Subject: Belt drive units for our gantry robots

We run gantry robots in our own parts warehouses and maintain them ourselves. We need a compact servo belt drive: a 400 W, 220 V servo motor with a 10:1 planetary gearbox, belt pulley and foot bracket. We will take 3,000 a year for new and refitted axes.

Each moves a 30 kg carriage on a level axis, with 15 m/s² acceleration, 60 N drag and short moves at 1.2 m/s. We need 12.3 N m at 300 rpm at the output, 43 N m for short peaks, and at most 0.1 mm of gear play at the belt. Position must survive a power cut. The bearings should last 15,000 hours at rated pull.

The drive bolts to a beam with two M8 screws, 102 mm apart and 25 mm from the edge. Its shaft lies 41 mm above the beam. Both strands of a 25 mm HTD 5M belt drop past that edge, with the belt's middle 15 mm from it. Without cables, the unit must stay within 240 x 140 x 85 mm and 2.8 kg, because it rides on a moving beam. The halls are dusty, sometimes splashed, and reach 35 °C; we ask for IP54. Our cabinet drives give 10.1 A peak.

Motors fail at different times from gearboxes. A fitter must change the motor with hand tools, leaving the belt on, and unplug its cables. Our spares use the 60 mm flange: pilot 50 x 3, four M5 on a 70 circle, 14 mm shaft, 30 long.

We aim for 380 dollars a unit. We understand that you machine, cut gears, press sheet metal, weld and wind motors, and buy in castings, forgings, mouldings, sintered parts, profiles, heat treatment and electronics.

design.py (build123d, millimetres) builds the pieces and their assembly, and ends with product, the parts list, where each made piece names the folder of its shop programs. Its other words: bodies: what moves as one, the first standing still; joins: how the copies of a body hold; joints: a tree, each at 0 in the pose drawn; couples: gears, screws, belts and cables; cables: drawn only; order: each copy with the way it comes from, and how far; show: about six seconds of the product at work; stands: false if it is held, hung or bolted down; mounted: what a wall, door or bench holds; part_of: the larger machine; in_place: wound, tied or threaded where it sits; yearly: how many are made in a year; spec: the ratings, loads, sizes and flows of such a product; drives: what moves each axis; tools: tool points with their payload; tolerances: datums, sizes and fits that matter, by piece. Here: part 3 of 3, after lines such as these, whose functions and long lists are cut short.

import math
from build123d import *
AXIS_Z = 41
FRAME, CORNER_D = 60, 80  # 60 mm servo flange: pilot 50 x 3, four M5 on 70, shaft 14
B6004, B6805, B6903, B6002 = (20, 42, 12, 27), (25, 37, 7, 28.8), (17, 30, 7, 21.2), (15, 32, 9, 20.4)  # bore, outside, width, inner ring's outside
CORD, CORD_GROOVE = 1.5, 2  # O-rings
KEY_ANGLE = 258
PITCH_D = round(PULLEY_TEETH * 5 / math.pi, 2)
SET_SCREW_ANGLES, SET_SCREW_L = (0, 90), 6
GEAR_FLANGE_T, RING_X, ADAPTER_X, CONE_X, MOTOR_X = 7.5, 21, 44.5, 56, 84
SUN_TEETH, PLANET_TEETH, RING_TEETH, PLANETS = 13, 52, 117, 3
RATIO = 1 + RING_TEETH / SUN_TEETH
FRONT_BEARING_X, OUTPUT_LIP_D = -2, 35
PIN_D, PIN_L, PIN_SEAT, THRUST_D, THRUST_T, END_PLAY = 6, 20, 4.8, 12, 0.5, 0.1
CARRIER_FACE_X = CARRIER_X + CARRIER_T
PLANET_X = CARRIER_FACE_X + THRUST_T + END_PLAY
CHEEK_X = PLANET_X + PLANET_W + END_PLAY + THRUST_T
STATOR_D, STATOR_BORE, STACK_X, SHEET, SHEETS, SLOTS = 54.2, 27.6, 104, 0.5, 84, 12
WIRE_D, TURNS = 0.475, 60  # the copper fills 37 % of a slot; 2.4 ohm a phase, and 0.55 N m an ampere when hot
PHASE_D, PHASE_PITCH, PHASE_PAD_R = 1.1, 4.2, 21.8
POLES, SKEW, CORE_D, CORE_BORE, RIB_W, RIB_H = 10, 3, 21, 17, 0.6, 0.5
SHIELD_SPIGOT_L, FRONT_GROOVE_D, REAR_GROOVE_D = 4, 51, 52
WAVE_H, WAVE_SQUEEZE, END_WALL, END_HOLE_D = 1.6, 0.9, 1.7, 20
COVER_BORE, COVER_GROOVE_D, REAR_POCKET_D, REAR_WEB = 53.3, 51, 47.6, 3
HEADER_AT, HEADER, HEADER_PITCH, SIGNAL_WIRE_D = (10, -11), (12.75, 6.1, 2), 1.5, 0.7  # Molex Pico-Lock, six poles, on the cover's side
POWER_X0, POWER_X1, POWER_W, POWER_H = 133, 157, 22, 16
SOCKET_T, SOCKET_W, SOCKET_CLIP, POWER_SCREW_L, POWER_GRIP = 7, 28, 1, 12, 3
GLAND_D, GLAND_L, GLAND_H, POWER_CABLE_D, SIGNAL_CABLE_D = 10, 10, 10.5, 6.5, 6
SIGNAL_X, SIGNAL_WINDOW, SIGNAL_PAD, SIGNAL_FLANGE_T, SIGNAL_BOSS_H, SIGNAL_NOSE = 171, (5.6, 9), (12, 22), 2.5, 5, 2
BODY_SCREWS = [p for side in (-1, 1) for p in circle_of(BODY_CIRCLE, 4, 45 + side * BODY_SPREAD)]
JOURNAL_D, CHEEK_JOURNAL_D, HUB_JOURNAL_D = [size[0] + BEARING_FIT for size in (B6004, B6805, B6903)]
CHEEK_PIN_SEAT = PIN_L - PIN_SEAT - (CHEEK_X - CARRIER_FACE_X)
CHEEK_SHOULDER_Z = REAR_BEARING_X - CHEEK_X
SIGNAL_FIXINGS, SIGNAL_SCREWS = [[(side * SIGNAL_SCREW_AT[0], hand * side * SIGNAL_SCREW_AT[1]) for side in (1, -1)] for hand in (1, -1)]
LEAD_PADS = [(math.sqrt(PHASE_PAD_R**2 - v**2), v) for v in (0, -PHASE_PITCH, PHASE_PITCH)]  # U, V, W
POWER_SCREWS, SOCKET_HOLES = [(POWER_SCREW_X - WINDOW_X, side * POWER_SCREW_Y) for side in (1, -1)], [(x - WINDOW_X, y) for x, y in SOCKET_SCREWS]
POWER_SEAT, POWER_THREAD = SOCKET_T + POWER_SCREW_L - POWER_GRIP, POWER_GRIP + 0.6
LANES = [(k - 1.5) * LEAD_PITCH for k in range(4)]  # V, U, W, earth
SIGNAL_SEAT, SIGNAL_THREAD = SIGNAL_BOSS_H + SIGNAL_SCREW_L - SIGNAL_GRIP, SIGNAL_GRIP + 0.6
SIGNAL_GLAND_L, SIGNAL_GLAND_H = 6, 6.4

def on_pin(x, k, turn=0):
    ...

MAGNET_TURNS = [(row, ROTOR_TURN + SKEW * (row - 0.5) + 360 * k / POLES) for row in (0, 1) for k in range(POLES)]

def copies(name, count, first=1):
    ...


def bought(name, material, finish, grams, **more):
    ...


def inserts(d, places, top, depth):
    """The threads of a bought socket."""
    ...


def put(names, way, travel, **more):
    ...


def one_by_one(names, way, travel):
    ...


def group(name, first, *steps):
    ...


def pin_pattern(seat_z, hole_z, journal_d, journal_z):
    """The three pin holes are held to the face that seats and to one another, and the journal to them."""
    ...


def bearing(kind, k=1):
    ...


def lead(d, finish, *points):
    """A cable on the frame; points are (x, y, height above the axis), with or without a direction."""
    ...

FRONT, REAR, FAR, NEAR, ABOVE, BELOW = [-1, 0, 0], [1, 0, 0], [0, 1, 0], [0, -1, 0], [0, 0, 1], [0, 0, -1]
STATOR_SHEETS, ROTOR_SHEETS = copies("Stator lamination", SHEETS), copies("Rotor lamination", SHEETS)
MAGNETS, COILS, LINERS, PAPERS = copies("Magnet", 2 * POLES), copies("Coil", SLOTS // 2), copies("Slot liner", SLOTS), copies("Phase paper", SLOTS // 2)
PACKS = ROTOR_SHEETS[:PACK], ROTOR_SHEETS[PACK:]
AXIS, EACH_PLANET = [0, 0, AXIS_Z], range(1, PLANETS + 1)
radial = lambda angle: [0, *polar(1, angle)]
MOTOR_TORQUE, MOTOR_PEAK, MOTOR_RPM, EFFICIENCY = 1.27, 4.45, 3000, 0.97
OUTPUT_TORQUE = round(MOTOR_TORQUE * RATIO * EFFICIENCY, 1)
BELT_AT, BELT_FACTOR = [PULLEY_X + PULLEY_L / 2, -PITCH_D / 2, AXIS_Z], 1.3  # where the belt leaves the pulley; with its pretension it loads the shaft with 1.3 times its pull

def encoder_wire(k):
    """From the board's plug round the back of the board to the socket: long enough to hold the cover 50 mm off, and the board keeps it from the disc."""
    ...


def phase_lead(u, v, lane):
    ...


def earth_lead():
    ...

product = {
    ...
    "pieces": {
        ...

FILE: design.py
        "Needle cage": bought("drawn cup needle bearing HK0609, 6 x 10 x 9", "bearing steel 100Cr6 needles in a steel cage", "bright steel", 1.12),
        "Planet pin": bought("hardened dowel pin 6 m6 x 20, steel, ISO 8734", "hardened steel, 60 HRC", "ground steel", 4.44),
        "Thrust washer": bought("shim ring 6 x 12 x 0.5, hardened steel, DIN 988", "hardened steel strip", "steel", 0.33),
        "Shaft circlip": bought("shaft circlip DIN 471 17 x 1, groove 16.2 x 1.1", "spring steel", "blackened spring steel", 0.83, flexible=True),
        "Output circlip": bought("shaft circlip DIN 471 20 x 1.2, groove 19 x 1.3", "spring steel", "blackened spring steel", 1.31, flexible=True),
        "Housing circlip": bought("bore circlip DIN 472 42 x 1.75, groove 44.5 x 1.85", "spring steel", "blackened spring steel", 5.43, flexible=True),
        "Adapter circlip": bought("bore circlip DIN 472 30 x 1.2, groove 31.4 x 1.3", "spring steel", "blackened spring steel", 1.95, flexible=True),
        "Shield circlip": bought("bore circlip DIN 472 32 x 1.2, groove 33.7 x 1.3", "spring steel", "blackened spring steel", 2.28, flexible=True),
        "Wave washer": bought(f"wave spring washer for bearing 6201, 31.6 x 26.4 x 0.4, free height {WAVE_H + WAVE_SQUEEZE:g}, 50 N", "spring steel", "bright steel", 0.74, flexible=True),
        "Shaft seal": bought("rotary shaft seal 15 x 24 x 5, type A, fkm", "rubber FKM", "black rubber", 3.5),
        "Shield O-ring": {"bought": f"ORING {FRONT_GROOVE_D}x{CORD}"},
        "Housing O-ring": {"bought": f"ORING {REAR_GROOVE_D}x{CORD}"},
        "Cover O-ring": {"bought": f"ORING {COVER_GROOVE_D}x{CORD}"},
        "Coil": bought(f"enamelled copper wire {WIRE_D} mm, class F, {TURNS} turns on each of two teeth", "copper", "copper", 20),
        "Slot liner": bought("aramid slot paper 0.2 mm, class F", "aramid paper", "#e6dcb8 plastic", 0.22),
        "Phase paper": bought("aramid phase paper 0.2 mm, class F, folded", "aramid paper", "#e6dcb8 plastic", 0.18),
        "Magnet": bought("arc magnet NdFeB N42SH, 20.8 x 7.5 x 2.7", "NdFeB", "nickel", 2.8),
        "Magnet band": bought("glass-fibre banding tape with epoxy, 0.15 mm", "glass fibre", "#c9b46a plastic", 1.2),
        "Code disc": bought("reflective code disc 26 x 13 x 1, glass, absolute 23 bit", "glass", "chrome", 1),
        "Turn magnet": bought("ring magnet NdFeB N35SH, 16 x 13 x 1, magnetised across its diameter", "NdFeB", "nickel", 0.5),
        "Board header": bought("Molex Pico-Lock 1.5 connector, 6 poles, 3 A, 105 C: header", "nylon", "black plastic", 0.2),
        "Lead plug": bought("Molex Pico-Lock 1.5 connector, 6 poles, 3 A, 105 C: latching plug", "nylon", "black plastic", 0.15),
        "Power socket": bought("servo motor power socket, 3 poles and earth, 250 V 10 A, IP67, shrouded crimp contacts", "PA66 with brass contacts", "black plastic", 6,
                               threads=inserts(3, POWER_SCREWS, SOCKET_T, POWER_THREAD)),
        "Power plug": bought("servo motor power plug, 3 poles and earth, 250 V 10 A, IP67, front outlet with cord grip", "PA66 with brass contacts", "black plastic", 11),
        "Encoder socket": bought("servo encoder socket, 7 poles, 30 V 1 A, IP67", "PA66 with brass contacts", "black plastic", 1.5,
                                 threads=inserts(2, SIGNAL_SCREWS, SIGNAL_BOSS_H, SIGNAL_THREAD)),
        "Encoder plug": bought("servo encoder plug, 7 poles, 30 V 1 A, IP67, side outlet with cord grip", "PA66 with brass contacts", "black plastic", 3.5),
        "Power gasket": bought("flat gasket 1 mm of the power socket", "rubber NBR", "black rubber", 0.35),
        "Encoder gasket": bought("flat gasket 1 mm of the encoder socket", "rubber NBR", "black rubber", 0.25),
        "Earth tag": bought("locking solder tag M3 with inner teeth", "brass, tinned", "tinned", 0.07),
        "Rating plate": bought("self-adhesive polyester label 44 x 28", "PET", "#d8d9dc plastic", 0.15),
        "Gearbox label": bought("self-adhesive polyester label 50 x 26.5", "PET", "#d8d9dc plastic", 0.15),
        "Gearbox sticker": bought("self-adhesive inspection sticker, round 9.5", "PET", "#6f8499 plastic", 0.01),
        "Motor sticker": bought("self-adhesive inspection sticker, diamond 26 x 14", "PET", "#d8d9dc plastic", 0.02),
    },
    "bodies": {
        "frame": ["Foot-1"],
        "output": ["Carrier-1", "Carrier cheek-1", *copies("Cheek screw", PLANETS), *copies("Planet pin", PLANETS), *copies("Thrust washer", 2 * PLANETS), *copies("Needle cage", PLANETS),
                   "Gearbox bearing inner-1", "Carrier bearing inner-1", "Output circlip-1", "Key-1", "Pulley-1", *copies("Pulley flange", 2), *copies("Set screw", 2)],
        "rotor": ["Motor shaft-1", "Half key-1", *ROTOR_SHEETS, *MAGNETS, "Magnet band-1", *copies("Balance ring", 2), *copies("Motor bearing inner", 2), "Encoder hub-1", "Code disc-1",
                  "Turn magnet-1", "Encoder screw-1", "Input hub-1", "Sun pinion-1", "Clamp collar-1", "Clamp pin-1", "Clamp screw-1", "Input bearing inner-1", "Shaft circlip-1"],
        **{f"planet {k}": [f"Planet gear-{k}", f"Needle cup-{k}"] for k in EACH_PLANET},
    },
    "joins": [
        ["Foot dowel-1", "Foot-1", "press"], ["Ring dowel-1", "Output housing-1", "press"], ["Ring dowel-2", "Motor adapter-1", "press"],
        *[["Pulley-1", flange, "stake"] for flange in copies("Pulley flange", 2)],
        ["Access plug-1", "Motor adapter-1", "press"],
        ["Gearbox label-1", "Ring gear-1", "glue"], ["Rating plate-1", "Motor housing-1", "glue"], ["Insulating disc-1", "Rear shield-1", "glue"],
        ["Gearbox sticker-1", "Motor adapter-1", "glue"], ["Motor sticker-1", "Motor housing-1", "glue"],
        ["Gearbox bearing outer-1", "Output housing-1", "press"], ["Gearbox bearing inner-1", "Carrier-1", "press"],
        ["Carrier bearing inner-1", "Carrier cheek-1", "press"], ["Input bearing inner-1", "Input hub-1", "press"],
        *[[f"Planet pin-{k}", side, "press"] for k in EACH_PLANET for side in ("Carrier-1", "Carrier cheek-1")],
        *[[f"Needle cup-{k}", f"Planet gear-{k}", "press"] for k in EACH_PLANET],
        ["Sun pinion-1", "Input hub-1", "press"], ["Clamp pin-1", "Clamp collar-1", "press"], ["Clamp collar-1", "Input hub-1", "clamp"], ["Input hub-1", "Motor shaft-1", "clamp"],
        ["Shaft seal-1", "Front shield-1", "press"],  # the interference is in its rubber coat, which is drawn at the bore's size
        *[[ring, "Motor shaft-1", "press"] for ring in (*copies("Motor bearing inner", 2), *copies("Balance ring", 2))],
        # The rotor's sheets are bonded by their lacquer into two packs, which are gauged to length, keyed and glued on the shaft.
        *[[a, b, "glue"] for pack in PACKS for a, b in zip(pack, pack[1:])],
        *[[sheet, "Motor shaft-1", "glue"] for sheet in ROTOR_SHEETS],
        *[[magnet, f"Balance ring-{1 + k // POLES}", "glue"] for k, magnet in enumerate(MAGNETS)],
        *[["Magnet band-1", magnet, "glue"] for magnet in MAGNETS],
        *[[sheet, "Motor housing-1", "press"] for sheet in STATOR_SHEETS],  # shrunk in with the housing at 150 C
        ["Stator pin-1", "Motor housing-1", "press"],
        # The sheets are bonded by their lacquer, and the wound stator is dipped in varnish, which joins all that touches
        *[[a, b, "glue"] for a, b in zip(["Coil insulator-1", *STATOR_SHEETS], [*STATOR_SHEETS, "Coil insulator-2"])],
        *[[piece, "Coil insulator-1", "glue"] for piece in (*LINERS, *COILS)],
        *[[paper, coil, "glue"] for paper, coil in zip(PAPERS, COILS)],
        *[[coil, "Connection ring-1", "solder"] for coil in COILS],
        ["Connection ring-1", "Coil insulator-2", "glue"],
        ["Code disc-1", "Encoder hub-1", "glue"], ["Turn magnet-1", "Encoder hub-1", "glue"],
        ["Board header-1", "Encoder board-1", "solder"], ["Lead plug-1", "Board header-1", "snap"],
        *[[insert, "Encoder cover-1", "press"] for insert in copies("Cover insert", 2)],  # knurled, and melted in hot
    ],
    # The planet pins are tight at both ends. Their holes are blind, so carrier and cheek are cut apart, each in one setting, and any cheek fits any carrier.
    "tolerances": {"Carrier": pin_pattern(CHEEK_X, CARRIER_FACE_X - PIN_SEAT / 2, JOURNAL_D, FRONT_BEARING_X + B6004[2] / 2),
                   "Carrier cheek": pin_pattern(0, CHEEK_PIN_SEAT / 2, CHEEK_JOURNAL_D, CHEEK_SHOULDER_Z + B6805[2] / 2)},
    "joints": [
        {"name": "output", "type": "hinge", "on": "frame", "moves": "output", "at": AXIS, "axis": REAR},
        {"name": "rotor", "type": "hinge", "on": "frame", "moves": "rotor", "at": [MOTOR_X, 0, AXIS_Z], "axis": REAR},
        *[{"name": f"planet {k}", "type": "hinge", "on": "output", "moves": f"planet {k}", "at": list(on_pin(PLANET_X, k - 1).position), "axis": REAR} for k in EACH_PLANET],
    ],
    "couples": [
        *[{"follows": f"planet {k}", "drive": "output", "ratio": -RING_TEETH / PLANET_TEETH, "between": [f"Planet gear-{k}", "Ring gear-1"]} for k in EACH_PLANET],
        {"follows": "rotor", "drive": "output", "ratio": RATIO, "between": ["Sun pinion-1", "Planet gear-1"]},
    ],
    # At rated torque the belt loads the 6004 with 1.4 kN and the 6805 with 0.6, for about 20,000 h; at the peak with 3.8 and 1.6 kN, of their static 5 and 2.6.
    "drives": [{"joint": "output", "by": [STATOR_SHEETS[SHEETS // 4], MAGNETS[0]], "rated": OUTPUT_TORQUE,
                "peak": round(MOTOR_PEAK * RATIO * EFFICIENCY), "speed": 6 * MOTOR_RPM / RATIO, "brake": False}],
    # Supply rails; the servo drive stands in a cabinet and is left out:
    #   U, V, W   drive's fused inverter, 220 V, 2.5 A rated and 9.5 A peak (it gives 2.8 and 10.1) -> power cable 4 x 0.75 mm2 -> power plug and socket -> three leads -> connection ring -> coils, in star
    #   earth     drive's earth bar -> power cable -> socket -> green-yellow lead -> toothed tag under its own screw, on a bare spot of the housing
    #   5 V       drive's encoder port, 0.1 A -> encoder cable -> plug and socket -> six-wire lead -> encoder board: line driver, and one 3.3 V regulator each for optical sensor and controller
    #   3.6 V     backup cell at the drive, 15 uA, feeds only the controller and two magnetic latches, which wake it at each quarter turn; the position returns on the RS-485 pair of the same cable
    #   The drive guards the winding by its I2t model, and by the temperature that the encoder reports.
    #   There is no brake, fan or switch on the unit; the machine's stop button takes the drive's enable away and opens its mains contactor, and the drive's dynamic brake shorts the phases.
    "cables": [
        lead(POWER_CABLE_D, "black rubber", (POWER_X0, FRAME / 2 + GLAND_H, 0, FRONT), (119, FRAME / 2 + GLAND_H, 0, FRONT), (97, 58, -11, [0, 0.85, -0.5]),
             (112, 77, -20, [0.85, 0.5, -0.1]), (144, 93, -20), (175, 106, -20), (210, 126, -20), (230, 138, -21)),
        lead(SIGNAL_CABLE_D, "black rubber", (SIGNAL_X, FRAME / 2 + SIGNAL_GLAND_H, -13, BELOW), (SIGNAL_X, FRAME / 2 + SIGNAL_GLAND_H, -17, BELOW), (150, 39, -37, [-1, 0.2, 0]),
             (126, 48, -37, [-0.85, 0.5, 0]), (114, 70, -36, FAR), (128, 94, -34, [0.8, 0.6, 0.05]), (144, 106, -33, [0.83, 0.56, 0])),
        lead(SIGNAL_CABLE_D + 1, "#d5d6d4 plastic", (144, 106, -33, [0.83, 0.56, 0]), (174, 126, -33), (209, 147, -33), (228, 158, -33)),
        *[lead(PHASE_D, f"{colour} plastic", *phase_lead(*pad, LANES[k])) for pad, k, colour in zip(LEAD_PADS, (1, 0, 2), ("red", "white", "black"))],
        lead(PHASE_D, "#7fae2a plastic", *earth_lead()),
        *[lead(SIGNAL_WIRE_D, f"{colour} plastic", *encoder_wire(k)) for k, colour in enumerate(("red", "black", "brown", "grey", "blue", "yellow"))],
    ],
    # Gears and needles are greased for life, and the O-rings go in with silicone grease. The set screws, the cheek's, the clamp's and the encoder's screws go in with threadlocker.
    "order": [
        group("stator", STATOR_SHEETS[0],
              *one_by_one(STATOR_SHEETS[1:], REAR, 3), put("Coil insulator-1", FRONT, 5), put("Coil insulator-2", REAR, 5), put(LINERS, REAR, 50),
              {"put": COILS, "in_place": "wound"}, put(PAPERS, REAR, 55), put("Connection ring-1", REAR, 5)),
        # The leads are drawn out through the window, crimped and clicked into the socket, which is then screwed down over their loops.
        group("wound housing", "Motor housing-1", put("Stator pin-1", FAR, 6), put("@stator", REAR, 65), put("Earth tag-1", FAR, 5), put("Earth screw-1", FAR, 8),
              put("Power gasket-1", FAR, 5), put("Power socket-1", FAR, 10), put(copies("Power socket screw", 4), FAR, 12), put("Rating plate-1", ABOVE, 5)),
        *[group(f"rotor pack {k}", pack[0], *one_by_one(pack[1:], REAR, 3)) for k, pack in enumerate(PACKS, 1)],
        group("rotor", "Motor shaft-1",
              put("Balance ring-1", REAR, 75), put("@rotor pack 1", REAR, 65), put("@rotor pack 2", REAR, 45), put("Balance ring-2", REAR, 25),
              *[put(magnet, radial(turn), 8) for magnet, (_, turn) in zip(MAGNETS, MAGNET_TURNS)],
              {"put": ["Magnet band-1"], "in_place": "wound"}),
        group("rear shield", "Rear shield-1", put("Housing O-ring-1", FRONT, 8), put("Cover O-ring-1", REAR, 10), put("Wave washer-1", FRONT, 15),
              put("Insulating disc-1", FRONT, 5)),
        group("encoder wheel", "Encoder hub-1", put("Code disc-1", REAR, 5), put("Turn magnet-1", REAR, 5)),
        group("encoder board", "Encoder board-1", put("Board header-1", REAR, 5)),
        group("cover", "Encoder cover-1", put(copies("Cover insert", 2), FAR, 6), put("Encoder gasket-1", FAR, 5), put("Encoder socket-1", FAR, 8),
              put(copies("Encoder socket screw", 2), FAR, 10)),
        group("front shield", "Front shield-1", put(bearing("Motor", 1), REAR, 15), put("Shield circlip-1", REAR, 6), put("Shield O-ring-1", REAR, 10)),
        # The motor is built on its shaft, which stands on the anvil: on its rear shoulder for the front bearing, then on its drive end for the rear one.
        # A sleeve presses each inner ring, the front one through the empty seal seat, so that no balls carry the force; the seal goes in last.
        group("motor", "@rotor",
              put("@front shield", FRONT, 50), put("@wound housing", REAR, 80), put(bearing("Motor", 2), REAR, 16), put("@rear shield", REAR, 16), put(copies("Tie screw", 4), REAR, 90),
              put("@encoder wheel", REAR, 10), put("Encoder screw-1", REAR, 14), put("@encoder board", REAR, 8), put(copies("Board screw", 2), REAR, 8), put("Lead plug-1", NEAR, 8),
              put("@cover", REAR, 14), put(copies("Cover screw", 4), REAR, 20), put("Shaft seal-1", FRONT, 36), put("Half key-1", BELOW, 5), put("Motor sticker-1", NEAR, 5)),
        *[group(f"planet {k}", f"Planet gear-{k}", put([f"Needle cup-{k}", f"Needle cage-{k}"], REAR, 12)) for k in EACH_PLANET],
        group("carrier", "Carrier-1",
              put(copies("Planet pin", PLANETS), REAR, 18), put(copies("Thrust washer", PLANETS), REAR, 17), *one_by_one([f"@planet {k}" for k in EACH_PLANET], REAR, 16),
              put(copies("Thrust washer", PLANETS, PLANETS + 1), REAR, 6), put("Carrier cheek-1", REAR, 6), put(copies("Cheek screw", PLANETS), REAR, 24), put(bearing("Carrier"), REAR, 10)),
        # Carrier and input hub are pressed in against a sleeve on the inner ring, which reaches it through the housing's lip.
        group("output stage", "Output housing-1",
              put(bearing("Gearbox"), REAR, 28), put("Housing circlip-1", REAR, 16), put("Ring dowel-1", REAR, 6), put("@carrier", REAR, 62), put("Output circlip-1", FRONT, 36)),
        group("sun", "Input hub-1", put("Sun pinion-1", FRONT, 12), put("Clamp collar-1", REAR, 14), put("Clamp pin-1", BELOW, 10), put("Clamp screw-1", NEAR, 20)),
        group("input stage", "Motor adapter-1",
              put(bearing("Input"), REAR, 36), put("Adapter circlip-1", REAR, 28), put("Ring dowel-2", FRONT, 6), put("@sun", REAR, 64), put("Shaft circlip-1", FRONT, 30)),
        group("pulley", "Pulley-1", put("Pulley flange-1", FRONT, 6), put("Pulley flange-2", REAR, 6)),
        {"put": ["Foot-1"]}, put("Foot dowel-1", ABOVE, 10), put("Upright plate-1", ABOVE, 10), put(copies("Foot screw", 2), BELOW, 24),
        put("@output stage", REAR, 68), put(copies("Lock washer", 4, 5), REAR, 45), put(copies("Gearbox screw", 4), REAR, 65),
        put("Ring gear-1", REAR, 32), put("@input stage", REAR, 28), put(copies("Body screw", len(BODY_SCREWS)), REAR, 75), put("Gearbox label-1", ABOVE, 12), put("Gearbox sticker-1", ABOVE, 5),
        # The clamp screw waits slack in its collar. It is tightened through the side hole after the motor screws, so that no bearing is preloaded.
        put("@motor", REAR, 34), put(copies("Lock washer", 4), REAR, 90), put(copies("Motor screw", 4), REAR, 105), put("Access plug-1", NEAR, 8),
        put("Key-1", radial(KEY_ANGLE), 6), put("@pulley", FRONT, 30), *[put(screw, radial(KEY_ANGLE + a), 14) for screw, a in zip(copies("Set screw", 2), SET_SCREW_ANGLES)],
        put("Power plug-1", FAR, 10), put(copies("Power plug screw", 2), FAR, 30), put("Encoder plug-1", FAR, 8), put(copies("Encoder plug screw", 2), FAR, 16),
    ],
    "tools": [{"on": "Pulley-1", "at": BELT_AT, "payload_kg": 30}],  # the carriage that the belt moves on a level axis, an estimate; this motor has no brake, and is not for a lifting one
    "show": [{"move": {"output": 360}, "seconds": 2}, {"move": {"output": 540}, "seconds": 1.2}, {"move": {"output": 0}, "seconds": 2.8}],
    "spec": {"size": [218, 125, 74], "grams": 2400, "volts": 220, "watts": 400, "ip": 54,
             "loads": [{"joint": "output", "newton_metres": OUTPUT_TORQUE}, {"on": "Pulley-1", "newtons": round(BELT_FACTOR * 2000 * OUTPUT_TORQUE / PITCH_D), "way": BELOW, "at": BELT_AT}]},
}
